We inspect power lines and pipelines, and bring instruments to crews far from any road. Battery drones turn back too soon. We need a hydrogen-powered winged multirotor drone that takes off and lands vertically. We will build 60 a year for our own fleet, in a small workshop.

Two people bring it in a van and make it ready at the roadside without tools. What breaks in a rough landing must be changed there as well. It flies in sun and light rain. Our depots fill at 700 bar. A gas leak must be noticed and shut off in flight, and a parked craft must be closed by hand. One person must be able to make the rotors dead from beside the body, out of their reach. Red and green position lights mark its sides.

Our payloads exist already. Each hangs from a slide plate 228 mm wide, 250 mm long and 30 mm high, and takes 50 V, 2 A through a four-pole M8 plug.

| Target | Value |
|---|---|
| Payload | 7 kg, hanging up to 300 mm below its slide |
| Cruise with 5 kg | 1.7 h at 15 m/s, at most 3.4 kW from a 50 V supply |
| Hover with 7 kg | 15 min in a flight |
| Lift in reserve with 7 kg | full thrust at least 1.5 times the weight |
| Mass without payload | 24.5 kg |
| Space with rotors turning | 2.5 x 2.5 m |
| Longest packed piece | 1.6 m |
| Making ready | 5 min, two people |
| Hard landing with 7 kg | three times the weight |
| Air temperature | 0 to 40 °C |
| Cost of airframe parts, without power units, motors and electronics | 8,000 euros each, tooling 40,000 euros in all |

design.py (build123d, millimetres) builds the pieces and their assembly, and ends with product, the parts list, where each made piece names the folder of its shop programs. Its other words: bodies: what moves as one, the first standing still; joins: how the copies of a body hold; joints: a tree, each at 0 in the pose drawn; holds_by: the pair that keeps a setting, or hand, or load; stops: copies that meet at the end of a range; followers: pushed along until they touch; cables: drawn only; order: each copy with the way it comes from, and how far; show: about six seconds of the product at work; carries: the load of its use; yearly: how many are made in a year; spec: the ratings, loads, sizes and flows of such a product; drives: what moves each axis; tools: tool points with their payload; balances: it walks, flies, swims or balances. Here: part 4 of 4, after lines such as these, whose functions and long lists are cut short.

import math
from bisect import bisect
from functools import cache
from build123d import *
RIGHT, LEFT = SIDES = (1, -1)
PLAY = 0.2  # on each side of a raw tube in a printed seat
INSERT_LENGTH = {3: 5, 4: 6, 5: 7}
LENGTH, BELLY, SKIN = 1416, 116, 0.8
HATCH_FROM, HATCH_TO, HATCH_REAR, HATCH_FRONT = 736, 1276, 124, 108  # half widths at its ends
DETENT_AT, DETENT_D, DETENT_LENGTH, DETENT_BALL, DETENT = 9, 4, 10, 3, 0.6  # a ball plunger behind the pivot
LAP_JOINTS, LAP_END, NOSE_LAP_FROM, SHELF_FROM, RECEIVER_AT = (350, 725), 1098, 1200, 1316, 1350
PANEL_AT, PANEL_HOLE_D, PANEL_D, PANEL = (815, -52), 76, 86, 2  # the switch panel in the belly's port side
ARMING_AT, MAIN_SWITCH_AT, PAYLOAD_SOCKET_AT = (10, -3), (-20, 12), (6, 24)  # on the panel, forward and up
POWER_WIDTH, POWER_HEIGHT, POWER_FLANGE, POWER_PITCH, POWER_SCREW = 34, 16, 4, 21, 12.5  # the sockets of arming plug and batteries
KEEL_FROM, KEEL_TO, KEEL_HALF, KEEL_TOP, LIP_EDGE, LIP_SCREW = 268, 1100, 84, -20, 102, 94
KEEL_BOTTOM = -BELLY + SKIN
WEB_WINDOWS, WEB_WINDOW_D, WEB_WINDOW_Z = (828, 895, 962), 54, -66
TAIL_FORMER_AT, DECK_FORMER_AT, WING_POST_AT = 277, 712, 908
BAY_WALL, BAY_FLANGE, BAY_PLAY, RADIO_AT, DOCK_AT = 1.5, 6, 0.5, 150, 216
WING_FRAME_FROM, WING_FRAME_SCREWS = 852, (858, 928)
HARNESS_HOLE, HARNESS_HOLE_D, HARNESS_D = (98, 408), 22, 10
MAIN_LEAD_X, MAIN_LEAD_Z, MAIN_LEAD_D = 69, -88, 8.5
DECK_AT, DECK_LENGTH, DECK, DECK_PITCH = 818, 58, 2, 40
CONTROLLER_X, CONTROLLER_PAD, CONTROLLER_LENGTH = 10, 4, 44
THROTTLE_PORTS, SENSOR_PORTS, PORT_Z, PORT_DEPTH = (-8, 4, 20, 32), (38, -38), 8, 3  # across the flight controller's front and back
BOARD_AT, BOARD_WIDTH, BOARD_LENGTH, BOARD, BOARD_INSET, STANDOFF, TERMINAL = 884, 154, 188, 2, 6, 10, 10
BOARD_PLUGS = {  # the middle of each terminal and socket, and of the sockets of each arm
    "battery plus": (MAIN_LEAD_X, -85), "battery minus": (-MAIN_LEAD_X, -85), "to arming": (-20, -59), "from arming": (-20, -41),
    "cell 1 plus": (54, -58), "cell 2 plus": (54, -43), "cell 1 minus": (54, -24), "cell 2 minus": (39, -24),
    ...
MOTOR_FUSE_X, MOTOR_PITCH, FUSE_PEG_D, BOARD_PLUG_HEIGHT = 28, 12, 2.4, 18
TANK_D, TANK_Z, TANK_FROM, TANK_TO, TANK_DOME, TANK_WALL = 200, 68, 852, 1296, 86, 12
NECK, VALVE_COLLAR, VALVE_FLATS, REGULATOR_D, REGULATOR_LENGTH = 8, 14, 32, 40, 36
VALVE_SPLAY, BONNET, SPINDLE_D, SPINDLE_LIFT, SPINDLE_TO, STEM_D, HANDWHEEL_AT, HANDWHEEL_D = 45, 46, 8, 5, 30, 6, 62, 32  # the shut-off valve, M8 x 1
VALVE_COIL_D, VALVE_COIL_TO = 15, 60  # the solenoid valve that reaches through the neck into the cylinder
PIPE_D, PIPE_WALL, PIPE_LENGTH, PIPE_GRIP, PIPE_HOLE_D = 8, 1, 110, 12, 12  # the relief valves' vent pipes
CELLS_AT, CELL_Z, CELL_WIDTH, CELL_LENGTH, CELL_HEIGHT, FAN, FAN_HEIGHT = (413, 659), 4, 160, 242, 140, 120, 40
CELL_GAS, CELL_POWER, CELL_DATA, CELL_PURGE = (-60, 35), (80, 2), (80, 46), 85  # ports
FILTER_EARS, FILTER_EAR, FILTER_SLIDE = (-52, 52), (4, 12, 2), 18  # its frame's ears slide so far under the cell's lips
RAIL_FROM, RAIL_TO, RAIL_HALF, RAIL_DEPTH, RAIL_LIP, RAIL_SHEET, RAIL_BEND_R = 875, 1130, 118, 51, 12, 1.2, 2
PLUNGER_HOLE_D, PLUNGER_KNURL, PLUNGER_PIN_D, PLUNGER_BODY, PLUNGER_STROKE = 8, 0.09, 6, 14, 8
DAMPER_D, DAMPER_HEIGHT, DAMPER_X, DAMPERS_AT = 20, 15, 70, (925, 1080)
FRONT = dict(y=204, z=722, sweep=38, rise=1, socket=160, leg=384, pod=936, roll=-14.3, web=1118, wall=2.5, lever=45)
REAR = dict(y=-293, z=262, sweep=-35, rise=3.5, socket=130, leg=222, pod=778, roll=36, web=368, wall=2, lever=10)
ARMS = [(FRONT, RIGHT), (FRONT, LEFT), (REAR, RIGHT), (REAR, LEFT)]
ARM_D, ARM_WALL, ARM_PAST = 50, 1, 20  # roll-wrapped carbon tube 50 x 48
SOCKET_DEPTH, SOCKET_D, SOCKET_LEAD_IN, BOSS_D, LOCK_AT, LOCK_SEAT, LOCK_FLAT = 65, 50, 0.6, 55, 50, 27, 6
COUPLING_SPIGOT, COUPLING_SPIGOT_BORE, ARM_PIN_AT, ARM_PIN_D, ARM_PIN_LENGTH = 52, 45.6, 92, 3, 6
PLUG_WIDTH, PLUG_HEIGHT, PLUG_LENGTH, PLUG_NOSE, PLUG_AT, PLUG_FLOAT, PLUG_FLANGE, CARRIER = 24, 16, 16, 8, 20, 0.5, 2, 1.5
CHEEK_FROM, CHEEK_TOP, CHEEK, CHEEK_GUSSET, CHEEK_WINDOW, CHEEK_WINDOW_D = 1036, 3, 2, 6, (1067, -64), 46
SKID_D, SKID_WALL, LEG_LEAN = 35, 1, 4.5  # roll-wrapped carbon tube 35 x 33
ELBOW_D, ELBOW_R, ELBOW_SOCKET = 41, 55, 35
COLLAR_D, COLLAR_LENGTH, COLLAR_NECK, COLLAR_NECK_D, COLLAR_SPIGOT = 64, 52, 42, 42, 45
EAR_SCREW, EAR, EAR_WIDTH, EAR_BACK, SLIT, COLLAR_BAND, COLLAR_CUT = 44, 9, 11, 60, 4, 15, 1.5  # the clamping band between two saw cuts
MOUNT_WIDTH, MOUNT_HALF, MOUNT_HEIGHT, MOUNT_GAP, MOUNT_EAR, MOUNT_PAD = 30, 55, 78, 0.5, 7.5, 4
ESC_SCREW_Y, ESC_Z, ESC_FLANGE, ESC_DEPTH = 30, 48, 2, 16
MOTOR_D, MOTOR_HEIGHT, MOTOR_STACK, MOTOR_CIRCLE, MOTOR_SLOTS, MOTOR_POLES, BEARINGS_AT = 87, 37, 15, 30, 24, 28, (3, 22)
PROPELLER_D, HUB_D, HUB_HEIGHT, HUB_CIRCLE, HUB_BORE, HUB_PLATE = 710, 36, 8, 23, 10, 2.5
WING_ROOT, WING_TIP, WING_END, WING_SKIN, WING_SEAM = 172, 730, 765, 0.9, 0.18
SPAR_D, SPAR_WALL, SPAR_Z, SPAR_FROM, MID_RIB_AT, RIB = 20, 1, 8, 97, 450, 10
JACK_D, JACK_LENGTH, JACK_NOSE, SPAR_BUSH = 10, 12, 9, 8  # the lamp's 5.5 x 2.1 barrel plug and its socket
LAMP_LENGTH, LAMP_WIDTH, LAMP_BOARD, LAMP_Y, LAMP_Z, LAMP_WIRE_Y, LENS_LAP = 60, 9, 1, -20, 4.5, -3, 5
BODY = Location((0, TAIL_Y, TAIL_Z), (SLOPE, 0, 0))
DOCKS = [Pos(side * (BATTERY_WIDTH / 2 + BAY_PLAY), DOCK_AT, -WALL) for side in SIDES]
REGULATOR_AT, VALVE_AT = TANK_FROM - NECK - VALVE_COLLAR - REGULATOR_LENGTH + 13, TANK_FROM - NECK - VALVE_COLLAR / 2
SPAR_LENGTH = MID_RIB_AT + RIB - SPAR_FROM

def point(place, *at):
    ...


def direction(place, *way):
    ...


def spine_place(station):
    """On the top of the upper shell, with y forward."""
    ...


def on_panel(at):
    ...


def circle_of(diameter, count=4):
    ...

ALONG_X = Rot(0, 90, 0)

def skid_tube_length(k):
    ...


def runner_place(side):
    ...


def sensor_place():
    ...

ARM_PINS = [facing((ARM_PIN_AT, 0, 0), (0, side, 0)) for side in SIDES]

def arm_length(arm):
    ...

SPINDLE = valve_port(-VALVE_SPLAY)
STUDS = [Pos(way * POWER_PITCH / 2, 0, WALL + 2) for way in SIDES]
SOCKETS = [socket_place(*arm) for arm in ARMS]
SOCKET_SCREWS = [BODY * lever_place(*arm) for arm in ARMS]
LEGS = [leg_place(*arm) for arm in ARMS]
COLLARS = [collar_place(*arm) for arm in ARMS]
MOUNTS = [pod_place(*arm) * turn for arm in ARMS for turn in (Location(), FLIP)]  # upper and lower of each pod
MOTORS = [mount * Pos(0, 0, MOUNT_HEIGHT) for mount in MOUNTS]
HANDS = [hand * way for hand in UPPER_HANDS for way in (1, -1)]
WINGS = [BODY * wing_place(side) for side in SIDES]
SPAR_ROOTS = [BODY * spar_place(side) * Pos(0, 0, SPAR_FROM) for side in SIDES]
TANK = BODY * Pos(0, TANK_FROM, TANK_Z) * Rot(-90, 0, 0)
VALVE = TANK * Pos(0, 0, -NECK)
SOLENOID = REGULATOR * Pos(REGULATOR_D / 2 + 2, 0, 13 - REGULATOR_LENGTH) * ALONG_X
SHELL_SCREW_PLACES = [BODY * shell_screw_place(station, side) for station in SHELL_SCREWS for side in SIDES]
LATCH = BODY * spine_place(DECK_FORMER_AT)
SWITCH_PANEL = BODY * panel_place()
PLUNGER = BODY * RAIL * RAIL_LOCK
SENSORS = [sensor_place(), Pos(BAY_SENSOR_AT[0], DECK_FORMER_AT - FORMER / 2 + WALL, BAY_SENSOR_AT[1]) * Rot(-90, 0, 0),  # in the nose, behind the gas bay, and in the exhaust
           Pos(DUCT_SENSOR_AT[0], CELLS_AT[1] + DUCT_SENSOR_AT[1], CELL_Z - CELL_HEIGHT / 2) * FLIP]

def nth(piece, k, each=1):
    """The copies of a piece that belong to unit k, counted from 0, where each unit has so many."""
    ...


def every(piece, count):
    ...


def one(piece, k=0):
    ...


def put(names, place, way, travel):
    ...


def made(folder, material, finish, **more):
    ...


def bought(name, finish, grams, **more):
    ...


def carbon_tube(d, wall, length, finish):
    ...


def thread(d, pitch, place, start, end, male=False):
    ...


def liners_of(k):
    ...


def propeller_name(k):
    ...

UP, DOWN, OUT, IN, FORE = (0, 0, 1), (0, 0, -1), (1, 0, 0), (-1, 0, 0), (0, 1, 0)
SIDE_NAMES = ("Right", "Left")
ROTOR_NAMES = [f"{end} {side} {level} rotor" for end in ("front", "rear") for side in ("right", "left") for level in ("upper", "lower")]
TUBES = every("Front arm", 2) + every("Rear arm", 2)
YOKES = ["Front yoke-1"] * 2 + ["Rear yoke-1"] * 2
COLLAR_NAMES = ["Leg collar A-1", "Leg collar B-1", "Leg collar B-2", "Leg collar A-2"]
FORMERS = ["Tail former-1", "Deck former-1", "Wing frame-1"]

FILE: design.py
FAIRINGS = [f"{side} {end} fairing-1" for end in ("aft", "fore") for side in SIDE_NAMES]
SILLS = ["Front sill-1", "Rear sill-1"]
LAPS = ["Tail lap-1", *(f"{side} {end} lap-1" for end in ("rear", "front") for side in SIDE_NAMES), "Nose lap-1"]
INSERT_HOLDERS = [*(former for former in FORMERS for _ in SIDES), LAPS[0], *LAPS, LAPS[-1]]  # for each screw of the upper shell
ALUMINIUM, SHEET_ALUMINIUM = "aluminium 6061-T6", "aluminium 5052-H32"
SILVER, SHADE, WING_GREY, DARK, BLACK = "#908e89 paint", "#807e79 paint", "#c8c6c8 paint", "#3a3a38 plastic", "#1c1c1c plastic"
SKID_BLACK, CARBON_DENSITY = "#1e1e1d paint", 1.55  # g/cm3
SKID_TUBES = ["Rear skid strut", "Skid runner", "Front skid strut"]
STRUTS = every("Front skid strut", 2) + every("Rear skid strut", 2)
ELBOWS = every("Front skid elbow", 2) + every("Rear skid elbow", 2)
MOTOR = "brushless outrunner motor 87 x 37, 120 rpm/V, 12S, 1400 W, with two 6801 bearings"
VALVE_UNIT = "cylinder valve M18 x 1.5, 700 bar, with hand shut-off, normally closed solenoid valve 12 V 5 W in its neck, filling nipple with check valve, excess flow limiter, and thermal relief device 110 C with an 8 mm compression fitting"
PLUNGER_UNIT = "self-clinching spring plunger with a knurled shank for an 8 H7 hole, stainless pin 6, stroke 8, 10 N"
DETENT_UNIT = "smooth ball plunger 4 x 10, 6 N"
ARMING_UNIT = "anti-spark panel socket 60 V 180 A, 350 A for 10 s, with its bridging plug"
HERE, SHUT = Location(), 360 * SPINDLE_LIFT
FLANGE_THREADS = [thread(3, 0.5, Pos(0, way * POWER_SCREW, 0), 0, -POWER_FLANGE) for way in SIDES]

pieces = {
    "Upper shell": made("upper_shell", "ASA", SILVER, inside="black plastic"),
    "Belly": made("belly", "ASA", SILVER, inside="black plastic"),
    "Canopy": made("canopy", "PC", "dark grey clear"),
    "Canopy tongue": made("canopy_tongue", "PA12", BLACK),
    "Front sill": made("front_sill", "PA12", BLACK),
    "Rear sill": made("rear_sill", "PA12", BLACK),
    **{lap[:-2]: made(lap[:-2].lower().replace(" ", "_"), "PA12", BLACK) for lap in LAPS},
    "Switch panel": made("switch_panel", "PA12", DARK),
    "Canopy latch": made("canopy_latch", "PA12", DARK),
    "Keel": made("keel", SHEET_ALUMINIUM, "black anodised aluminium"),
    "Yoke cleat": made("yoke_cleat", ALUMINIUM, "anodised aluminium"),
    "Tail former": made("tail_former", "PA12", BLACK),
    "Deck former": made("deck_former", "PA12", BLACK),
    "Wing frame": made("wing_frame", "PA12", BLACK),
    "Front yoke": made("front_yoke", "aluminium A356", SHADE),
    "Rear yoke": made("rear_yoke", "aluminium A356", SHADE),
    **{half[:-2]: made(half[:-2].lower().replace(" ", "_"), "PA12", SHADE) for half in FAIRINGS},
    "Controller deck": made("controller_deck", SHEET_ALUMINIUM, "black anodised aluminium"),
    "Controller pad": made("controller_pad", "foam", "black foam"),
    "Battery tray": made("battery_tray", "PA12", SILVER),
    "Battery pad": made("battery_pad", "foam", "black foam"),
    "Saddle pad": made("saddle_pad", "rubber EPDM", "black rubber"),
    "Cell strip": made("cell_strip", "foam", "black foam"),
    "Duct baffle": made("duct_baffle", "foam", "black foam"),
    "Air filter": made("air_filter", "foam", "black foam"),
    "Filter frame": made("filter_frame", "PA12", BLACK),
    "Collar liner": made("collar_liner", "rubber EPDM", "black rubber"),
    "Clamp liner": made("clamp_liner", "rubber EPDM", "black rubber"),
    "Vent pipe": made("vent_pipe", "stainless steel 316", "stainless steel"),
    "Rail bar": made("rail_bar", "aluminium 6063-T6", "anodised aluminium"),
    "Payload rail": made("payload_rail", SHEET_ALUMINIUM, "#cfc8ba paint"),
    "Power board": made("power_board", "FR4", "green"),
    "Lamp board": made("lamp_board", "FR4", "white"),
    "Arm coupling": made("arm_coupling", ALUMINIUM, "anodised aluminium"),
    "Plug carrier": made("plug_carrier", "PA12", BLACK),
    "Socket carrier": made("socket_carrier", "PA12", BLACK),
    "Motor mount": made("motor_mount", ALUMINIUM, "anodised aluminium"),
    "Pod half": made("pod_half", "ASA", SILVER),
    "Hub plate": made("hub_plate", ALUMINIUM, "anodised aluminium"),
    **{f"Leg collar {hand}": made(f"leg_collar_{hand.lower()}", "aluminium A356", "#3a3a38 paint", threads=[thread(5, 0.8, Pos(0, side * EAR_SCREW, 0), SLIT / 2, EAR + 3)])
       for hand, side in zip("AB", SIDES)},
    "Spar bush": made("spar_bush", "PA12", BLACK),
    **{f"{end} skid elbow": made(f"{end.lower()}_skid_elbow", "PA12", SKID_BLACK) for end in ("Front", "Rear")},
    **{f"{side} {part} skin": made(f"{side.lower()}_{part}_skin", "ASA", WING_GREY) for side in SIDE_NAMES for part in ("upper", "lower")},
    **{f"{side} {part} rib": made(f"{side.lower()}_{part}_rib", "PA12", WING_GREY if part == "root" else "white plastic") for side in SIDE_NAMES for part in ("root", "mid", "tip")},
    "Right tip lens": made("right_tip_lens", "resin", "#74bd2c plastic"),
    "Left tip lens": made("left_tip_lens", "resin", "#dd4a3a plastic"),
    # Stock tubes, which their seller cuts to length and drills; the aluminium that meets them is anodised, or parted from them by epoxy
    "Front arm": carbon_tube(ARM_D, ARM_WALL, arm_length(FRONT), SILVER),
    "Rear arm": carbon_tube(ARM_D, ARM_WALL, arm_length(REAR), SILVER),
    "Wing spar": carbon_tube(SPAR_D, SPAR_WALL, SPAR_LENGTH, BLACK),
    **{name: carbon_tube(SKID_D, SKID_WALL, skid_tube_length(k), SKID_BLACK) for k, name in enumerate(SKID_TUBES)},
    "Motor stator": bought(MOTOR, "dark grey steel", 125, material="aluminium", threads=[thread(4, 0.7, Pos(x, y, 0), 0, 6) for x, y in circle_of(MOTOR_CIRCLE)]),
    "Motor winding": bought(MOTOR, "copper", 90, material="copper"),
    "Motor bearing": bought(MOTOR, "steel", 6, material="steel"),
    "Motor bell": bought(MOTOR, "polished aluminium", 128, material="aluminium", threads=[thread(3, 0.5, Pos(x, y, MOTOR_HEIGHT), 0, -7) for x, y in circle_of(HUB_CIRCLE)]),
    **{f"{level} propeller {hand}": bought(f"carbon propeller 28 x 9.2 inch, {kind}, {hand}", BLACK, 90, material="carbon fibre")
       for level, kind in (("Upper", "tractor"), ("Lower", "pusher")) for hand in ("CCW", "CW")},
    "Speed controller": bought("brushless speed controller 60 A 12S with two-way DShot input, without regeneration, potted", "black anodised aluminium", 65, material="aluminium"),
    "Arm plug": bought("keyed blind-mate plug, 4 x 40 A and 4 signal pins", "yellow plastic", 12),
    "Arm socket": bought("keyed blind-mate socket, snap-in and floating 0.5, 4 x 40 A and 4 signal pins", "yellow plastic", 11),
    "Lamp plug": bought("DC barrel plug 5.5 x 2.1, 2 A, round body 10", "black plastic", 3),
    "Lamp socket": bought("DC barrel socket 5.5 x 2.1, 2 A, round body 10", "black plastic", 3),
    "Hydrogen cylinder": bought("type IV hydrogen cylinder 9 l 700 bar, with 349 g of gas", "#2f5fc0 paint", 5000, material="carbon fibre", threads=[thread(18, 1.5, HERE, -NECK, TANK_WALL)]),
    "Cylinder valve": bought(VALVE_UNIT, "stainless steel", 370,
                             threads=[thread(18, 1.5, HERE, 0, 18, True), thread(18, 1.5, HERE, -VALVE_COLLAR, -VALVE_COLLAR - 12, True), thread(SPINDLE_D, 1, SPINDLE, -SPINDLE_LIFT / 2, SPINDLE_TO)]),
    "Valve spindle": bought(VALVE_UNIT, "black stainless steel", 30, threads=[thread(SPINDLE_D, 1, HERE, SPINDLE_LIFT / 2, SPINDLE_TO, True)]),
    "Vent plug": bought("blow-out rain plug for a 6 mm bore", "black rubber", 0.3, material="rubber FKM"),
    "Regulator": bought("hydrogen regulator 700 to 0.5 bar, with pressure transducer, and relief valve and burst disc with an 8 mm compression fitting", "anodised aluminium", 210,
                        threads=[thread(18, 1.5, HERE, 0, -13), thread(10, 1, Pos(0, 0, 13 - REGULATOR_LENGTH) * ALONG_X, REGULATOR_D / 2 + 2, REGULATOR_D / 2 - 7)]),
    "Solenoid valve": bought("solenoid valve 12 V 3 W, normally closed, two 6 mm outlets", "brass", 60, threads=[thread(10, 1, HERE, 0, -8, True)]),
    "Cylinder strap": bought("band clamp of 20 mm webbing, with end eyes and over-centre clip", "#2f5fc0 plastic", 25, material="polyester webbing", flexible=True),
    "Fuel cell": bought("air-cooled fuel cell module 2 kW, with high-pressure fan, purge valve and a converter that gives full power from 50 V down to 42 V (48 A) and blocks reverse current", "#4a4c50 paint", 3200,
                        material="aluminium"),
    "Battery": bought("slide-in lithium polymer pack 6S 22.2 V 7 Ah 35C in a hard case with a handle, with balancer, gauge, thermistor, 60 V protection for two in series, and an isolated CAN port", "#30343c plastic", 905),
    "Battery socket": bought("blind-mate battery socket 180 A, 350 A for 10 s, with data pins and two M5 studs", "yellow plastic", 24,
                             threads=[*FLANGE_THREADS, *(thread(5, 0.8, stud, 0, 9, True) for stud in STUDS)]),
    "Battery fuse": bought("MIDI strip fuse 150 A 58 V", "black plastic", 5),
    "Cable lug": bought("crimp ring lug 16 mm2, M5", "tinned copper", 0.7, material="copper"),  # its barrel is left out
    "Arming socket": bought(ARMING_UNIT, "black plastic", 24, threads=FLANGE_THREADS),
    "Arming plug": bought(ARMING_UNIT, "red plastic", 22),
    "Payload socket": bought("sealed M8 panel socket, 4 poles, 60 V 4 A", "nickel brass", 5, threads=[thread(8, 1, HERE, 0, -14, True)]),
    "Payload converter": bought("potted buck-boost converter 100 W, 40 to 52 V in, 50 V 2 A out", "black plastic", 60),
    "Flight controller": bought("flight controller 5 V 3 W with two supply inputs, eight motor outputs, two CAN ports, three inertial units and barometer", "orange plastic", 75),
    "Satellite receiver": bought("GNSS receiver with compass 5 V 0.5 W", BLACK, 50),
    "Radio": bought("telemetry and control radio 5 V 2 W with whip aerial", "#30343c plastic", 40),
    "Hydrogen sensor": bought("hydrogen leak sensor 5 V 0.2 W", "grey plastic", 12),
    "Toggle switch": bought("sealed locking toggle switch 60 V 1 A, M6 x 0.75 bush", "black plastic", 6, threads=[thread(6, 0.75, HERE, -PANEL, 6, True)]),
    "Payload damper": bought("tear-proof rubber bobbin mount 20 x 15 with interlocked ends, M4 male-female", "black rubber", 10,
                             threads=[thread(4, 0.7, HERE, 0, 6, True), thread(4, 0.7, HERE, -DAMPER_HEIGHT, 6 - DAMPER_HEIGHT)]),
    "Latch screw": bought("low-head shoulder screw 5 x 6, M4", "black stainless steel", 2, threads=[thread(4, 0.7, HERE, 0, -6, True)]),
    "Latch ring": {"bought": "ORING 5x2.5"},
    "Plunger body": bought(PLUNGER_UNIT, "stainless steel", 6),
    "Plunger pin": bought(PLUNGER_UNIT, "black stainless steel", 8),
    "Detent body": bought(DETENT_UNIT, "stainless steel", 0.6),
    "Detent ball": bought(DETENT_UNIT, "stainless steel", 0.1),
    "Canopy gasket": bought("self-adhesive soft EPDM foam tape 5 x 1.5", "black foam", 3, material="foam"),
    "Leg pin": bought("ISO8748 coiled spring pin 3 x 35", "stainless steel", 1.4),  # 3.25 across when free; drawn solid and as fitted
    "Arm pin": bought("ISO8748 coiled spring pin 3 x 6", "stainless steel", 0.3),  # likewise
    "Window grommet": bought("push-in rubber grommet for a 54 mm hole and a 1 mm panel, bore 49", "black rubber", 3, material="rubber"),
    "Pipe grommet": bought("push-in rubber grommet for a 12 mm hole and a 1.2 mm panel, bore 9", "black rubber", 0.5, material="rubber"),
    "Mount pin": bought("ISO8741 grooved pin 4 x 8", "stainless steel", 1),  # its three grooves are left out
    "Lock screw": bought("DIN464 M5x12 knurled thumb screw with nylon locking patch", "black anodised aluminium", 6, threads=[thread(5, 0.8, HERE, 0, -12, True)]),
    "Collar screw": bought("DIN464 M5x20 knurled thumb screw with nylon locking patch", "black anodised aluminium", 6, threads=[thread(5, 0.8, HERE, 0, -20, True)]),
    "Socket screw": bought("adjustable clamping lever 40 long, plastic handle on a stainless M5x16 screw with nylon locking patch", "black plastic", 14, material="stainless steel",
                           threads=[thread(5, 0.8, HERE, 0, -16, True)]),
    # The screws that a key turns are set with medium thread locker; it is left out
    **{name: {"bought": size, "finish": "stainless steel"} for name, size in {
        "Cleat screw": "ISO7380 M4x8", "Cheek screw": "ISO7380 M4x10", "Cheek nut": "ISO10511 M4", "Yoke bolt": "ISO4762 M5x20",
        "Lip nut": "CLINCH M3", "Floor nut": "CLINCH M4", "Former screw": "ISO4762 M3x10", "Deck screw": "ISO7380 M3x6",
        "Rail screw": "ISO7380 M4x6", "Strap screw": "ISO7380 M4x8", "Cell screw": "ISO4762 M3x8", "Standoff": "STANDOFF M3x10", "Board screw": "ISO7380 M3x6",
        "Clamp screw": "ISO4762 M4x16", "Controller screw": "ISO7380 M3x8", "Motor screw": "ISO4762 M4x10", "Flange screw": "ISO7380 M3x6", "Stud nut": "ISO7040 M5",
        "Propeller screw": "ISO4762 M3x16", "Wing pin": "ISO2338 6x40", "Switch nut": "ISO4035 M6x0.75", "Socket nut": "ISO4035 M8x1"}.items()},
    "Shell screw": bought("ISO7380-2 M3x6 flanged button head screw, stainless", SILVER, 0.6, material="stainless steel", threads=[thread(3, 0.5, HERE, 0, -6, True)]),
    "Pod screw": {"bought": "ISO10642 M3x30", "finish": SILVER},
    **{f"Insert M{d}": {"bought": f"INSERT M{d}x{length}"} for d, length in INSERT_LENGTH.items()},
}

joins = [
    *([nut, "Keel-1", "press"] for nut in every("Lip nut", 20) + every("Floor nut", 4) + every("Standoff", 6)),
    ["Plunger body-1", "Payload rail-1", "press"],
    ["Payload converter-1", "Power board-1", "glue"],  # and soldered
    *([one("Insert M3", k), holder, "press"] for k, holder in enumerate(INSERT_HOLDERS)),
    *([one("Insert M4", k), holder, "press"] for k, holder in enumerate(["Wing frame-1"] * 2 + ["Deck former-1"])),
    *([one("Insert M5", k), holder, "press"] for k, holder in enumerate(["Wing frame-1"] * 2 + ["Tail former-1"] * 2)),
    *([one("Mount pin", k), one("Motor mount", k), "press"] for k in range(8)),
    *([one("Leg pin", k), holder, "press"] for k in range(4) for holder in (STRUTS[k], COLLAR_NAMES[k])),
    *([pin, holder, "press"] for k in range(4) for pin in nth("Arm pin", k, 2) for holder in (TUBES[k], one("Arm coupling", k))),
    *([one("Vent pipe", k), unit, "crimp"] for k, unit in enumerate(("Regulator-1", "Cylinder valve-1"))),  # by the fitting's ferrule
    *([one("Vent plug", k), one("Vent pipe", k), "press"] for k in range(2)),
    *([one("Filter frame", k), one("Fuel cell", k), "snap"] for k in range(2)),
    *([one("Motor mount", k), TUBES[k // 2], "clamp"] for k in range(8)),
    *([YOKES[k], one("Arm coupling", k), "clamp"] for k in range(4)),
    *([one("Arm socket", k), one("Socket carrier", k), "snap"] for k in range(4)),
    # Belly to keel and sills to upper shell: an elastic MS polymer adhesive, which lets the shells grow in the sun. Tubes and yoke: epoxy
    *([a, b, "glue"] for a, b in [
        *((part, "Keel-1") for part in ["Front yoke-1", "Belly-1", *every("Duct baffle", 2)]),
        *((part, "Belly-1") for part in [*LAPS, "Switch panel-1", "Tail former-1"]), *((half, "Rear yoke-1") for half in FAIRINGS), *zip(FAIRINGS[:2], FAIRINGS[2:]),
        ("Detent body-1", "Deck former-1"), ("Canopy tongue-1", "Canopy-1"), *((sill, "Upper shell-1") for sill in SILLS), ("Saddle pad-1", "Wing frame-1"), ("Saddle pad-2", "Front yoke-1"),
        *((plug, "Wing frame-1") for plug in every("Lamp plug", 2)), *zip(every("Air filter", 2), every("Filter frame", 2))]),
    *([a, b, "glue"] for a, b in [
        ("Controller pad-1", "Controller deck-1"), ("Flight controller-1", "Controller pad-1"), ("Satellite receiver-1", "Nose lap-1"), ("Radio-1", "Tail former-1"),
        *zip(every("Hydrogen sensor", 3), ("Front sill-1", "Deck former-1", "Fuel cell-2")), ("Battery pad-1", "Battery tray-1"), *(("Canopy gasket-1", sill) for sill in SILLS),
        *((strip, one("Fuel cell", k)) for k in range(2) for strip in nth("Cell strip", k, 2))]),
    *([a, b, "glue"] for k in range(4) for a, b in [
        (one("Arm coupling", k), TUBES[k]), (one("Plug carrier", k), one("Arm coupling", k)), (one("Arm plug", k), one("Plug carrier", k)),
        (one("Socket carrier", k), YOKES[k]), (COLLAR_NAMES[k], STRUTS[k]), (STRUTS[k], ELBOWS[k]), (ELBOWS[k], one("Skid runner", k % 2)),
        *((liner, COLLAR_NAMES[k]) for liner in liners_of(k))]),
    *([one("Clamp liner", k), TUBES[k], "clamp"] for k in range(4)),
    *([a, b, "glue"] for k, side in enumerate(SIDE_NAMES) for a, b in [
        *((f"{side} {skin} skin-1", f"{side} {rib} rib-1") for skin in ("upper", "lower") for rib in ("root", "mid", "tip")),
        (one("Wing spar", k), f"{side} root rib-1"), (one("Wing spar", k), f"{side} mid rib-1"), (one("Wing pin", k), f"{side} root rib-1"),
        (f"{side} upper skin-1", f"{side} lower skin-1"), *((one("Spar bush", n), one("Wing spar", k)) for n in (k, k + 2)), (one("Lamp socket", k), one("Spar bush", k)),
        (f"{side} tip lens-1", f"{side} tip rib-1"), (one("Lamp board", k), f"{side} tip rib-1")]),
    ["Canopy-1", "Canopy gasket-1", "rests"],
    *([strap, "Hydrogen cylinder-1", "clamp"] for strap in every("Cylinder strap", 2)),
]


def both_sides(piece, each, travel, first=0):
    """Steps that put copies in from starboard, and then from port."""
    return [put(nth(piece, first + k, each), BODY, (side, 0, 0), travel) for k, side in enumerate(SIDES)]


def holder_steps(holder):
    """A former or a lap, and its inserts for the upper shell's screws."""
    return [{"put": [holder]}, *(put(one("Insert M3", k), SHELL_SCREW_PLACES[k], UP, 8) for k, name in enumerate(INSERT_HOLDERS) if name == holder)]


def socket_steps(pair):
    return [step for k in pair for step in (put(nth("Socket carrier", k), SOCKETS[k], OUT, 80), put(nth("Arm socket", k), SOCKETS[k], OUT, 70))]


def motor_steps(k):
    """A motor and its controller on one half of a mount."""
    mount = MOUNTS[k]
    return {"group": f"drive {k + 1}", "steps": [
        {"put": nth("Motor mount", k)}, put(nth("Mount pin", k), mount, DOWN, 12),
        put(nth("Motor stator", k) + nth("Motor winding", k) + nth("Motor bearing", k, 2) + nth("Motor bell", k), mount, UP, 20),
        {"put": nth("Motor screw", k, 4), "path": [list(direction(mount, 0, 0, -12)), list(direction(mount, 36, 0, 0))]},
        put(nth("Speed controller", k), mount, OUT, 20), put(nth("Controller screw", k, 2), mount, OUT, 12)]}


def arm_steps(k):
    socket, pair = SOCKETS[k], (2 * k, 2 * k + 1)
    return [*map(motor_steps, pair), {"group": f"arm {k + 1}", "steps": [
        {"put": [TUBES[k]]}, put(nth("Arm coupling", k), socket, IN, COUPLING_SPIGOT + 5),
        *(put(name, socket * pin, UP, 8) for name, pin in zip(nth("Arm pin", k, 2), ARM_PINS)), put(nth("Plug carrier", k), socket, IN, 60), put(nth("Arm plug", k), socket, IN, 45),
        *(put(f"@drive {n + 1}", MOUNTS[n], UP, 40) for n in pair), *(put(nth("Clamp screw", n), MOUNTS[n], UP, 20) for n in pair),
        *(step for n in pair for step in (put(nth("Pod half", n), MOUNTS[n], FORE, 70), put(nth("Pod screw", n, 2), MOUNTS[n], FORE, 35)))]}]

def skid_steps(k):
    """The skid is bonded in a jig, and goes on with its rear arm; the front arm then slides through its front collar."""
    front, rear = k, k + 2
    legs = [step for n, way in ((front, UP), (rear, DOWN)) for step in (
        put(ELBOWS[n], runner_place(SIDES[k]), way, ELBOW_SOCKET + 5), put(STRUTS[n], LEGS[n], DOWN, ELBOW_SOCKET + 5),
        put(COLLAR_NAMES[n], COLLARS[n] * Rot(0, LEG_LEAN, 0), UP, COLLAR_SPIGOT + 5), put(nth("Leg pin", n), LEGS[n], OUT, SKID_D + 5), put(liners_of(n), COLLARS[n], OUT, COLLAR_LENGTH))]
    return [{"group": f"skid {k + 1}", "steps": [{"put": nth("Skid runner", k)}, *legs, put(f"@arm {rear + 1}", SOCKETS[rear], OUT, REAR["leg"] - REAR["socket"] + 45)]},
            put(f"@skid {k + 1}", SOCKETS[rear], OUT, SOCKET_DEPTH + 15), put(f"@arm {front + 1}", SOCKETS[front], OUT, FRONT["leg"] - FRONT["socket"] + 45),
            *(step for n in (front, rear) for step in (put(nth("Lock screw", n), SOCKETS[n], DOWN, 14), put(nth("Socket screw", n), SOCKET_SCREWS[n], UP, 18),
                                                        put(nth("Collar screw", n), COLLARS[n], DOWN, 18)))]


def wing_steps(k):
    wing, name, out = WINGS[k], SIDE_NAMES[k], (SIDES[k], 0, 0)
    inward = (-SIDES[k], 0, 0)
    return [{"group": f"wing {k + 1}", "steps": [
        {"put": nth("Wing spar", k)}, put(nth("Spar bush", k), wing, inward, 12), put(nth("Spar bush", k + 2), wing, out, 12), put(nth("Lamp socket", k), wing, inward, 15),
        put(f"{name} root rib-1", wing, inward, 90), put(f"{name} mid rib-1", wing, out, 15), put(nth("Wing pin", k), wing, inward, 30),
        put(f"{name} lower skin-1", wing, DOWN, 15), put(f"{name} tip rib-1", wing, UP, 15), put(f"{name} upper skin-1", wing, UP, 35),
        put(nth("Lamp board", k), wing, out, 5), put(f"{name} tip lens-1", wing, out, 15)]},
        put(f"@wing {k + 1}", wing, out, 80), {"put": nth("Lock screw", 4 + k), "path": [list(direction(wing, *move)) for move in ((0, 0, 14), (-SIDES[k] * 20, 0, 0), (0, 0, 200))]}]


hatch_edge = BODY * spine_place(HATCH_TO)
LAP_WAYS = [(0, 6, 0), *[(-6, 0, 0), (6, 0, 0)] * 2, (0, -6, 0)]  # from each lap's place into the belly
order = [
    {"put": ["Keel-1"]},
    put(every("Lip nut", 20), BODY, DOWN, 5), put(every("Floor nut", 4), BODY, UP, 5), put(every("Standoff", 6), BODY, DOWN, 12),
    put(every("Yoke cleat", 4), BODY, UP, 100), *both_sides("Cleat screw", 4, 10), *both_sides("Window grommet", 3, 8), put(every("Duct baffle", 2), BODY, UP, 100),
    {"group": "front yoke", "steps": [{"put": ["Front yoke-1"]}, put("Saddle pad-2", BODY, UP, 110), *socket_steps((0, 1))]},
    put("@front yoke", BODY, FORE, 100), *both_sides("Cheek screw", 4, 12), *(put(nth("Cheek nut", k, 4), BODY, (-side, 0, 0), 10) for k, side in enumerate(SIDES)),
    {"group": "power board", "steps": [{"put": ["Power board-1"]}, put("Payload converter-1", BODY, UP, 20)]},
    put("@power board", BODY, UP, 100), put(every("Board screw", 6), BODY, UP, 8),
    {"group": "switch panel", "steps": [
        {"put": ["Switch panel-1"]}, put(["Toggle switch-1", "Arming socket-1"], SWITCH_PANEL, DOWN, 22), put(["Switch nut-1", "Payload socket-1", *nth("Flange screw", 2, 2)], SWITCH_PANEL, UP, 20),
        put("Socket nut-1", SWITCH_PANEL, DOWN, 16)]},
    *({"group": lap, "steps": holder_steps(lap)} for lap in LAPS),
    {"group": "belly", "steps": [
        {"put": ["Belly-1"]}, *({"put": [f"@{lap}"], "path": [list(direction(BODY, *way)), list(direction(BODY, 0, 0, 30))]} for lap, way in zip(LAPS, LAP_WAYS)),
        put("Satellite receiver-1", BODY, UP, 20), put("@switch panel", SWITCH_PANEL, UP, 25)]},
    put("@belly", BODY, DOWN, 130),
    {"group": "rear yoke", "steps": [{"put": ["Rear yoke-1"]}, *socket_steps((2, 3)), put(FAIRINGS[:2], BODY, (0, -1, 0), 70), put(FAIRINGS[2:], BODY, FORE, 70)]},
    put("@rear yoke", BODY, DOWN, 70), put(every("Yoke bolt", 4), BODY, UP, 25),
    {"group": "tail former", "steps": [
        *holder_steps("Tail former-1"), put(nth("Insert M5", 1, 2), BODY, DOWN, 20), put(every("Battery socket", 2), BODY, DOWN, 120), put(every("Flange screw", 4), BODY, UP, 8),
        put(["Battery fuse-1", *every("Cable lug", 2), "Radio-1"], BODY, UP, 15), put(every("Stud nut", 4), BODY, UP, 12)]},
    put("@tail former", BODY, UP, 140),
    *(step for k in range(2) for step in (
        {"group": f"cell {k + 1}", "steps": [{"put": nth("Fuel cell", k)}, *both_sides("Cell strip", 1, 5, 2 * k), *[put("Hydrogen sensor-3", BODY, DOWN, 10)] * k]},
        put(f"@cell {k + 1}", BODY, UP, 100), put(nth("Cell screw", k, 4), BODY, UP, 12))),
    *(step for k in range(2) for step in (
        {"group": f"filter {k + 1}", "steps": [{"put": nth("Filter frame", k)}, put(nth("Air filter", k), BODY, DOWN, 8)]},
        {"put": [f"@filter {k + 1}"], "path": [list(direction(BODY, 0, FILTER_SLIDE, 0)), list(direction(BODY, 0, 0, 40))]})),
    {"group": "deck former", "steps": [*holder_steps("Deck former-1"), put("Insert M4-3", LATCH, UP, 8), put("Hydrogen sensor-2", BODY, FORE, 10)]},
    {"group": "wing frame", "steps": [*holder_steps("Wing frame-1"), put(every("Insert M4", 2), BODY, UP, 8), put("Saddle pad-1", BODY, UP, 110),
                                      *(step for k in range(2) for step in (put(one("Insert M5", k), WINGS[k], UP, 10), put(nth("Lamp plug", k), SPAR_ROOTS[k], UP, 80)))]},
    put("@deck former", BODY, UP, 120), put("@wing frame", BODY, UP, 120), put(every("Former screw", 8), BODY, UP, 12),
    {"group": "deck", "steps": [{"put": ["Controller deck-1"]}, put("Controller pad-1", BODY, UP, 5), put("Flight controller-1", BODY, UP, 10)]},
    put("@deck", BODY, UP, 100), put(every("Deck screw", 4), BODY, UP, 8),
    {"group": "rail", "steps": [{"put": ["Payload rail-1"]}, put(["Plunger body-1", "Plunger pin-1"], BODY, IN, 12)]},
    put(every("Payload damper", 4), BODY, DOWN, 10), put("@rail", BODY, DOWN, 20),
    *(put(nth("Rail bar", k), BODY, (0, way, 0), 60) for k, way in enumerate((-1, 1))), put(every("Rail screw", 4), BODY, DOWN, 8),
    {"group": "cylinder", "steps": [
        {"put": ["Hydrogen cylinder-1"]}, put(["Cylinder valve-1", "Valve spindle-1"], TANK, DOWN, VALVE_COIL_TO + 5), put("Regulator-1", TANK, DOWN, 15), put("Solenoid valve-1", SOLENOID, UP, 10),
        put(every("Vent pipe", 2), BODY, UP, PIPE_GRIP + 3), put(every("Vent plug", 2), BODY, UP, 8)]},
    put("@cylinder", BODY, UP, 260), put(every("Cylinder strap", 2), BODY, UP, 120), put(every("Strap screw", 4), BODY, UP, 10),
    {"group": "upper shell", "steps": [
        {"put": ["Upper shell-1"]}, *(put(sill, BODY, DOWN, 200) for sill in SILLS), put("Canopy gasket-1", BODY, UP, 100), put("Hydrogen sensor-1", BODY * sensor_place(), UP, 10)]},
    put("@upper shell", BODY, UP, 220), *(put(one("Shell screw", k), place, UP, 8) for k, place in enumerate(SHELL_SCREW_PLACES)),
    *(step for k in range(4) for step in arm_steps(k)), *skid_steps(0), *skid_steps(1), *wing_steps(0), *wing_steps(1),
    {"group": "canopy", "steps": [{"put": ["Canopy-1"]}, put("Canopy tongue-1", hatch_edge, DOWN, 10), put(every("Pipe grommet", 2), BODY, UP, 8)]},
    {"put": ["@canopy"], "turn": {"at": list(point(hatch_edge, 0, 0, -SKIN)), "axis": [-1, 0, 0], "angle": 15}, "path": [list(direction(hatch_edge, 0, -14, 2)), list(direction(BODY, 0, -20, 60))]},
    *(put(name, LATCH, UP, 12) for name in (["Detent body-1", "Detent ball-1"], "Canopy latch-1", "Latch ring-1", "Latch screw-1")),
    put(every("Battery", 2), BODY, DOWN, 120), {"group": "tray", "steps": [{"put": ["Battery tray-1"]}, put("Battery pad-1", BODY, UP, 5)]}, put("@tray", BODY, DOWN, 50),
    put(nth("Lock screw", 3, 2), BODY, DOWN, 16), put("Arming plug-1", SWITCH_PANEL, UP, 16),
    *(put(names, MOTORS[k], UP, 20) for k in range(8) for names in (propeller_name(k), nth("Hub plate", k), nth("Propeller screw", k, 4))),
]


def cable(d, finish, place, *corners):
    """A cable along straight runs between corners, bent to a little over three diameters."""
    corners = [point(place, *corner) for corner in corners]
    ways = [(b - a).normalized() for a, b in zip(corners, corners[1:])]
    through = [(corners[0], ways[0])]
    for corner, before, after in zip(corners[1:], ways, ways[1:]):
        half, radius = math.radians(before.get_angle(after)) / 2, 3.2 * d
        through += [(corner - before * radius * math.tan(half), before),
                    (corner + (after - before).normalized() * radius * (1 / math.cos(half) - 1), (before + after).normalized()),
                    (corner + after * radius * math.tan(half), after)]
    return {"d": d, "finish": finish, "through": [["airframe", list(at), list(way)] for at, way in [*through, (corners[-1], ways[-1])]]}


def to_board(socket, z, height=2):
    """The last run of a lead, down from the height z to a socket or terminal of the power board."""
    x, y = BOARD_PLUGS[socket]
    return (x, BOARD_AT + y, z), (x, BOARD_AT + y, KEEL_BOTTOM + STANDOFF + BOARD + height)


def to_motor_plugs(arm, side):
    """The last run of an arm's harness, from the keel's window aslant down onto its plugs."""
    (x, y), top = BOARD_PLUGS[arm], KEEL_BOTTOM + STANDOFF + BOARD + BOARD_PLUG_HEIGHT
    return (x + side * (WEB_WINDOW_Z - top), BOARD_AT + y, WEB_WINDOW_Z), (x, BOARD_AT + y, top)


def on_terminal(terminal, beside=0):
    """A point of a heavy lead, which lies level on its terminal."""
    x, y = BOARD_PLUGS[terminal]
    return x + beside, BOARD_AT + y, MAIN_LEAD_Z


def to_controller(x, side, z):
    """The last run of a lead, down from the height z into a port of the flight controller."""
    return (CONTROLLER_X + x, DECK_AT + side * 10, z), (CONTROLLER_X + x, DECK_AT + side * 10, KEEL_TOP + DECK + CONTROLLER_PAD + 14)


def side_port(x, way, reach):
    """The last run of a lead, from a point so far before the flight controller's front or behind its back into a port there."""
    return [(CONTROLLER_X + x, DECK_AT + way * (CONTROLLER_LENGTH / 2 + out), KEEL_TOP + DECK + CONTROLLER_PAD + PORT_Z) for out in (reach, -PORT_DEPTH)]


def throttle_lead(k):
    """Two motors' throttle lines, down past the deck's front edge to the power board."""
    run = side_port(THROTTLE_PORTS[k], 1, 11)
    return cable(3, GREY_CABLE, BODY, *run[::-1], (*run[0][:2], -35), *to_board(f"throttles {k + 1}", -60))


def sensor_leads():
    """From the sensor behind the gas bay, and through a baffle's notch from the one in the exhaust; both pass between the front fuel cell and the deck."""
    bay, duct = (side_port(x, -1, 11) for x in SENSOR_PORTS)
    gap, outside, low = bay[0][1], CELL_WIDTH / 2 + 8, MAIN_LEAD_Z + 12
    start, under = point(SENSORS[1], 12, 0, 10), point(SENSORS[2], -17, 0, 7)
    return [cable(2.5, GREY_CABLE, BODY, start, start + (0, 16, 0), (outside, gap, CELL_HEIGHT / 2), (bay[0][0], gap, 36), *bay),
            cable(2.5, GREY_CABLE, BODY, under, (-MAIN_LEAD_X, under.Y, under.Z), (-MAIN_LEAD_X, gap, low), (duct[0][0], gap, -40), *duct)]


def cell_port(k, port, out, dy=0, dz=0):
    """The first run of a lead or hose, from a port of a fuel cell out to starboard."""
    return [(x, CELLS_AT[k] + port[0] + dy, CELL_Z + port[1] + dz) for x in (CELL_WIDTH / 2 + 6, out)]


def cell_lead(k, pole):
    """Down the side bay, and in through the keel's first window."""
    n = 2 * k + (pole == "minus")
    run, z = cell_port(k, CELL_POWER, 108 + 7 * k, 5 - 10 * (n % 2)), (-58, -70, -52, -64)[n]
    return cable(5, (RED_CABLE, BLACK_CABLE)[n % 2], BODY, *run, (*run[1][:2], z), (run[1][0], WEB_WINDOWS[0] - 6 * (n % 2 + k), z), *to_board(f"cell {k + 1} {pole}", z, TERMINAL))


def from_panel(at, depth, reach):
    """The first run of a lead, from the back of a part in the switch panel."""
    return [point(on_panel(at), 0, 0, -z) for z in (depth, depth + reach)]


def side_cables(k):
    """The harnesses to the sockets of one side's arms, its lead from the batteries and the leads to and from its wing lamp's plug."""
    side, name = SIDES[k], SIDE_NAMES[k].lower()
    front, rear, wing = (BODY.inverse() * place for place in (SOCKETS[k], SOCKETS[k + 2], WINGS[k]))
    (front_back, front_turn), (rear_back, rear_turn) = ([point(socket, x, 0, 0) for x in (PLUG_AT - PLUG_LENGTH, -18)] for socket in (front, rear))
    hole, stud, bay = (side * HARNESS_HOLE[0], HARNESS_HOLE[1]), DOCKS[k] * STUDS[k], side * 115
    over = stud.position.Z + MAIN_LEAD_D / 2 + 2
    return [
        cable(HARNESS_D, BLACK_CABLE, BODY, front_back, front_turn, (front_turn.X, KEEL_TO - 30, front_turn.Z), (bay, CHEEK_FROM - 16, WEB_WINDOW_Z), (bay, WEB_WINDOWS[2], WEB_WINDOW_Z),
              *to_motor_plugs(f"front {name}", side)),
        cable(HARNESS_D, BLACK_CABLE, BODY, rear_back, rear_turn, (*hole, rear_turn.Z + 6), (*hole, MAIN_LEAD_Z), (hole[0], PANEL_AT[0], MAIN_LEAD_Z), (bay + side * 9, WEB_WINDOWS[1], WEB_WINDOW_Z),
              *to_motor_plugs(f"rear {name}", side)),
        cable(MAIN_LEAD_D, (RED_CABLE, BLACK_CABLE)[k], BODY, (stud.position.X + side * 5.5, DOCK_AT, over), (side * MAIN_LEAD_X, DOCK_AT, over), (side * MAIN_LEAD_X, DOCK_AT, MAIN_LEAD_Z),
              on_terminal(("battery plus", "battery minus")[k])),
        cable(2.5, BLACK_CABLE, BODY, point(wing, side * (WING_TIP + LENS_LAP), LAMP_WIRE_Y, LAMP_Z), point(wing, side * (WING_TIP - 30), LAMP_WIRE_Y, LAMP_Z),
              point(wing, side * (MID_RIB_AT + 40), 0, SPAR_Z), point(wing, side * (SPAR_FROM + JACK_LENGTH), 0, SPAR_Z)),
        cable(2.5, BLACK_CABLE, BODY, point(wing, side * (SPAR_FROM - JACK_LENGTH), 0, SPAR_Z), point(wing, side * 70, 0, SPAR_Z), *to_board(f"{name} lamp", -20))]


def drive_cables(k):
    """Two cores and the throttle lead from an arm's plug to one of its speed controllers, and from there three phases to the motor."""
    face, plug = MOUNT_WIDTH / 2 + ESC_DEPTH, ARMS[k // 2][0]["socket"] - ARMS[k // 2][0]["pod"] + PLUG_AT + PLAY + PLUG_LENGTH
    return [*(cable(d, finish, MOUNTS[k], (plug, y, 3), (face + 20, y, 3), (face + 20, y, ESC_Z - 8), (face, y, ESC_Z - 8))
              for d, finish, y in ((3.6, RED_CABLE, 4), (2.5, GREY_CABLE, 0), (3.6, BLACK_CABLE, -4))),
            *(cable(3, BLACK_CABLE, MOUNTS[k], (face, y, ESC_Z + 6), (face + 16, y, ESC_Z + 6), (face + 16, y, MOUNT_HEIGHT + 3), (30, y, MOUNT_HEIGHT + 3)) for y in (-3.5, 0, 3.5))]


BLACK_CABLE, RED_CABLE, GREY_CABLE, HOSE = "black rubber", "red rubber", "grey rubber", "blue plastic"

# Rails. 50 V bus: two fuel cells of 2 kW (48 A at 42 V), each behind a 60 A fuse, and two 6S packs in series (245 A, 311 Wh) with a 150 A fuse between them.
#   The packs feed the bus through a current sensor and an ideal diode, and the bus charges them through a 5 A limiter that the flight controller enables.
#   With 5 kg aboard the bus gives 3.5 kW in cruise and 4.5 kW in hover; with 7 kg, 3.8 and 4.9 kW.
#   The cells hold 4 kW at any voltage of the packs. So these add 0.9 kW in hover, for 16 minutes with a fifth left, or 1.03 kW for 14 minutes while the payload draws 100 W, and in cruise the bus is back at 50 V and charges them.
#   Full thrust takes 11.2 kW for 10 s at most: 267 A at 42 V, of which the packs give 172 A through 16 mm2 leads.
#   5 V 1.5 A, twice over, and 12 V 1.5 A: three converters on the power board, each behind its own fuse and inrush resistor. They run while the main switch is closed
#   or the arming plug is in, so neither a wet nor a broken lead stops them in flight. The packs are pulled out of the belly's hatch, to be charged or to leave the craft dead.
# Motors (33 A at full thrust each): one 60 A speed controller each, which also reads the rotor's speed, on a 40 A fuse, a pair of 2.5 mm2 and a throttle line of its own.
#   Each arm's harness (4 x 2.5 mm2 and two throttle pairs) runs from the power board to its socket; from the arm's plug a power pair and a throttle pair go to each controller.
#   Four leads bring the eight lines from the flight controller to the power board. No line is shared, and none leaves the craft.
# Stop: all motors' current passes the arming plug on the belly's port side (16 mm2 leads), which is put in last and pulled first.
#   From afar, the radio's command stops the controllers through the flight controller; each stops by itself if its own line falls silent.
# Solenoid valves (12 V): one transistor on the power board, and a lead that runs on from the regulator's valve to the cylinder's. Wing lamps (12 V): a 0.25 A fuse each, a lead to the plug in the wing frame, and one through the spar.
# Payload (50 V 2 A, and a CAN port of its own): a 4 A blade fuse, a converter that holds 50 V while the bus sags to 42 V, a switch that is off with the converters, and a lead to its socket on the switch panel.
# Flight controller (5 V): one lead from each converter. It feeds and reads the satellite receiver, the radio, the regulator's pressure transducer
#   and the hydrogen sensors in the nose, the gas bay and the exhaust. On a leak it shuts both solenoid valves and lands on the packs; a parked craft is shut at the handwheel.
#   Over its other CAN port it talks to the packs and to the fuel cells, which drive their own fans and purge valves.
#   The packs' CAN ports are isolated, as the upper pack stands on the lower one's plus.
# The blue runs are hoses: hydrogen to both fuel cells, and their purge into the cooling air's outlets.
cables = [
    *side_cables(0), *side_cables(1), *(lead for k in range(8) for lead in drive_cables(k)),
    *(cell_lead(k, pole) for k in range(2) for pole in ("plus", "minus")),
    *(cable(MAIN_LEAD_D, RED_CABLE, BODY, *from_panel((ARMING_AT[0] + way * POWER_PITCH / 2, ARMING_AT[1]), PANEL + 16, 15), on_terminal(terminal, -20), on_terminal(terminal))
      for way, terminal in ((-1, "to arming"), (1, "from arming"))),
    cable(2.5, BLACK_CABLE, BODY, *from_panel(MAIN_SWITCH_AT, 18, 8), (-100, WEB_WINDOWS[0] - 18, WEB_WINDOW_Z - 6), (-78, WEB_WINDOWS[0] - 12, WEB_WINDOW_Z - 12), *to_board("main switch", -84)),
    cable(4, BLACK_CABLE, BODY, *from_panel(PAYLOAD_SOCKET_AT, 14, 14), (-96, WEB_WINDOWS[0] + 6, WEB_WINDOW_Z + 20), (-70, WEB_WINDOWS[0] + 14, WEB_WINDOW_Z + 12), *to_board("payload", -80)),
    *(cable(6, HOSE, BODY, *cell_port(k, CELL_GAS, x), (x, REGULATOR_AT, TANK_Z + dz), (REGULATOR_D / 2 + 32, REGULATOR_AT, TANK_Z + dz)) for k, (x, dz) in enumerate(((120, 5.5), (110, -5.5)))),
    *(cable(6, HOSE, BODY, (0, y + CELL_PURGE, CELL_Z - CELL_HEIGHT / 2 - 10), (0, y + CELL_PURGE, -BELLY - 2)) for y in CELLS_AT),
    *map(throttle_lead, range(len(THROTTLE_PORTS))), *sensor_leads(),
    cable(3, GREY_CABLE, BODY, *cell_port(0, CELL_DATA, 98, 0, 4), *cell_port(1, CELL_DATA, 98, 0, 4)[::-1]),
    cable(3, GREY_CABLE, BODY, *cell_port(1, CELL_DATA, 98, 0, -4), (98, DECK_AT - 10, 20), *to_controller(40, -1, 20)),
    *(cable(d, GREY_CABLE, BODY, *to_controller(port, 1, z)[::-1], *to_board(name, z - 22)) for d, port, z, name in ((4, 30, 24, "controller"), (3, 40, 18, "controller spare"))),
    cable(2.5, BLACK_CABLE, BODY, (42, REGULATOR_AT, TANK_Z + 24), (64, REGULATOR_AT, TANK_Z + 24), *to_board("valve", TANK_Z - 20)),
    cable(2.5, BLACK_CABLE, BODY, (33, REGULATOR_AT + 9, TANK_Z + 18), (33, VALVE_AT, TANK_Z + 18), (VALVE_FLATS / 2, VALVE_AT, TANK_Z + 2)),
    cable(2.5, GREY_CABLE, BODY, (-44, REGULATOR_AT, TANK_Z), (-58, REGULATOR_AT, TANK_Z), (-58, DECK_AT - 10, 30), *to_controller(-30, -1, 30)),
    *(cable(d, GREY_CABLE, BODY, *start, (x, KEEL_TO + 60, -62), (x, WING_FRAME_FROM + 1, -62), (x, WING_FRAME_FROM + 1, z), *to_controller(port, 1, z)) for d, start, x, z, port in (
        (2.5, [point(sensor_place(), -17, 0, 5), point(sensor_place(), -30, 0, 5), (-20, TANK_TO + 8, -40)], -8, 24, -30),
        (3, [(-13, RECEIVER_AT - 27, 0), (-13, TANK_TO + 2, 0), (-13, TANK_TO - 10, -50)], -13, 16, -40))),
    cable(3, GREY_CABLE, BODY, (-27, RADIO_AT, 7), (-60, RADIO_AT, 7), (-88, TAIL_FORMER_AT - 20, 14), (-88, DECK_AT - 10, 14), *to_controller(-40, -1, 14)),
    cable(3, GREY_CABLE, BODY, *((DOCKS[n].position.X - SIDES[n] * 10, DOCK_AT + y, 2) for n, y in ((0, 8), (0, 22), (1, 22), (1, 8)))),
    cable(3, GREY_CABLE, BODY, (-36, DOCK_AT + 8, 2), (-36, DOCK_AT + 24, 2), (-86, TAIL_FORMER_AT - 20, 24), (-86, DECK_AT - 22, 24), *to_controller(30, -1, 24)),
]


def spin(turns, seconds, yaw=0):
    return {"move": {name: hand * 360 * (turns + hand * yaw) for name, hand in zip(ROTOR_NAMES, HANDS)}, "seconds": seconds, "steady": True}


product = {
    "name": "Hydrogen fuel cell drone with four coaxial pods and stub wings",
    "yearly": 60,
    "pieces": pieces,
    "bodies": {"airframe": ["Keel-1"], "latch": ["Canopy latch-1"], "detent": ["Detent ball-1"], "spindle": ["Valve spindle-1"], "plunger": ["Plunger pin-1"],
               **{name: [one("Motor bell", k), propeller_name(k), one("Hub plate", k), *nth("Propeller screw", k, 4)] for k, name in enumerate(ROTOR_NAMES)}},
    "joins": joins,
    "joints": [*({"name": name, "type": "hinge", "on": "airframe", "moves": name, "at": list(point(MOTORS[k], 0, 0, MOTOR_HEIGHT / 2)), "axis": list(direction(MOTORS[k - k % 2], *UP))}
                 for k, name in enumerate(ROTOR_NAMES)),
               {"name": "canopy latch", "type": "hinge", "on": "airframe", "moves": "latch", "at": list(LATCH.position), "axis": list(direction(LATCH, *UP)),
                "holds_by": ["Latch ring-1", "Canopy latch-1"]},
               {"name": "latch detent", "type": "slide", "on": "airframe", "moves": "detent", "at": list(point(LATCH, 0, -DETENT_AT, 0)), "axis": list(direction(LATCH, *UP)),
                "range": [-DETENT - 0.2, 0]},
               {"name": "shut-off", "type": "screw", "on": "airframe", "moves": "spindle", "at": list(point(VALVE * SPINDLE, 0, 0, SPINDLE_TO / 2)), "axis": list(direction(VALVE * SPINDLE, *DOWN)),
                "pitch": 1, "range": [0, SHUT]},
               {"name": "payload latch", "type": "slide", "on": "airframe", "moves": "plunger", "at": list(PLUNGER.position), "axis": list(direction(PLUNGER, *UP)), "range": [0, PLUNGER_STROKE]}],
    "stops": [*({"joint": "shut-off", "at": at, "between": ["Valve spindle-1", "Cylinder valve-1"]} for at in (0, SHUT)),
              *({"joint": "payload latch", "at": at, "between": ["Plunger pin-1", "Plunger body-1"]} for at in (0, PLUNGER_STROKE))],
    "followers": [{"joint": "latch detent", "between": ["Detent ball-1", "Canopy latch-1"], "toward": 1}],
    "drives": [{"joint": name, "by": [one("Motor stator", k), one("Motor bell", k)], "rated": 2.2, "peak": 2.8, "speed": 24000} for k, name in enumerate(ROTOR_NAMES)],
    "tools": [{"on": "Payload rail-1", "at": list(point(BODY, 0, (RAIL_FROM + RAIL_TO) / 2, -BELLY - DAMPER_HEIGHT - RAIL_DEPTH)), "payload_kg": 7}],
    "carries": [{"on": ["Payload rail-1"], "newtons": 69}],
    "balances": True,
    "cables": cables,
    "order": order,
    "show": [{"light": True, "seconds": 0.3}, spin(1, 1.2), spin(5, 2), spin(10, 1.6, 1), spin(14, 1.4)],
    "spec": {"grams": 24500,
             "volts": 50, "watts": 3400, "run_hours": 1.7,  # in cruise
             "flows": [{"of": "hydrogen", "bar": 700, "in": list(point(TANK, 0, 0, 8)), "out": list(point(SOLENOID, 0, 0, -11)), "bore": 2.5,
                        "open": {"shut-off": 0}, "shut": {"shut-off": SHUT}}],  # up to the solenoid valve
             "loads": [{"on": one("Motor mount", k), "newtons": 145, "way": UP} for k in (0, 4)]},  # the full thrust of a front and of a rear pod
}
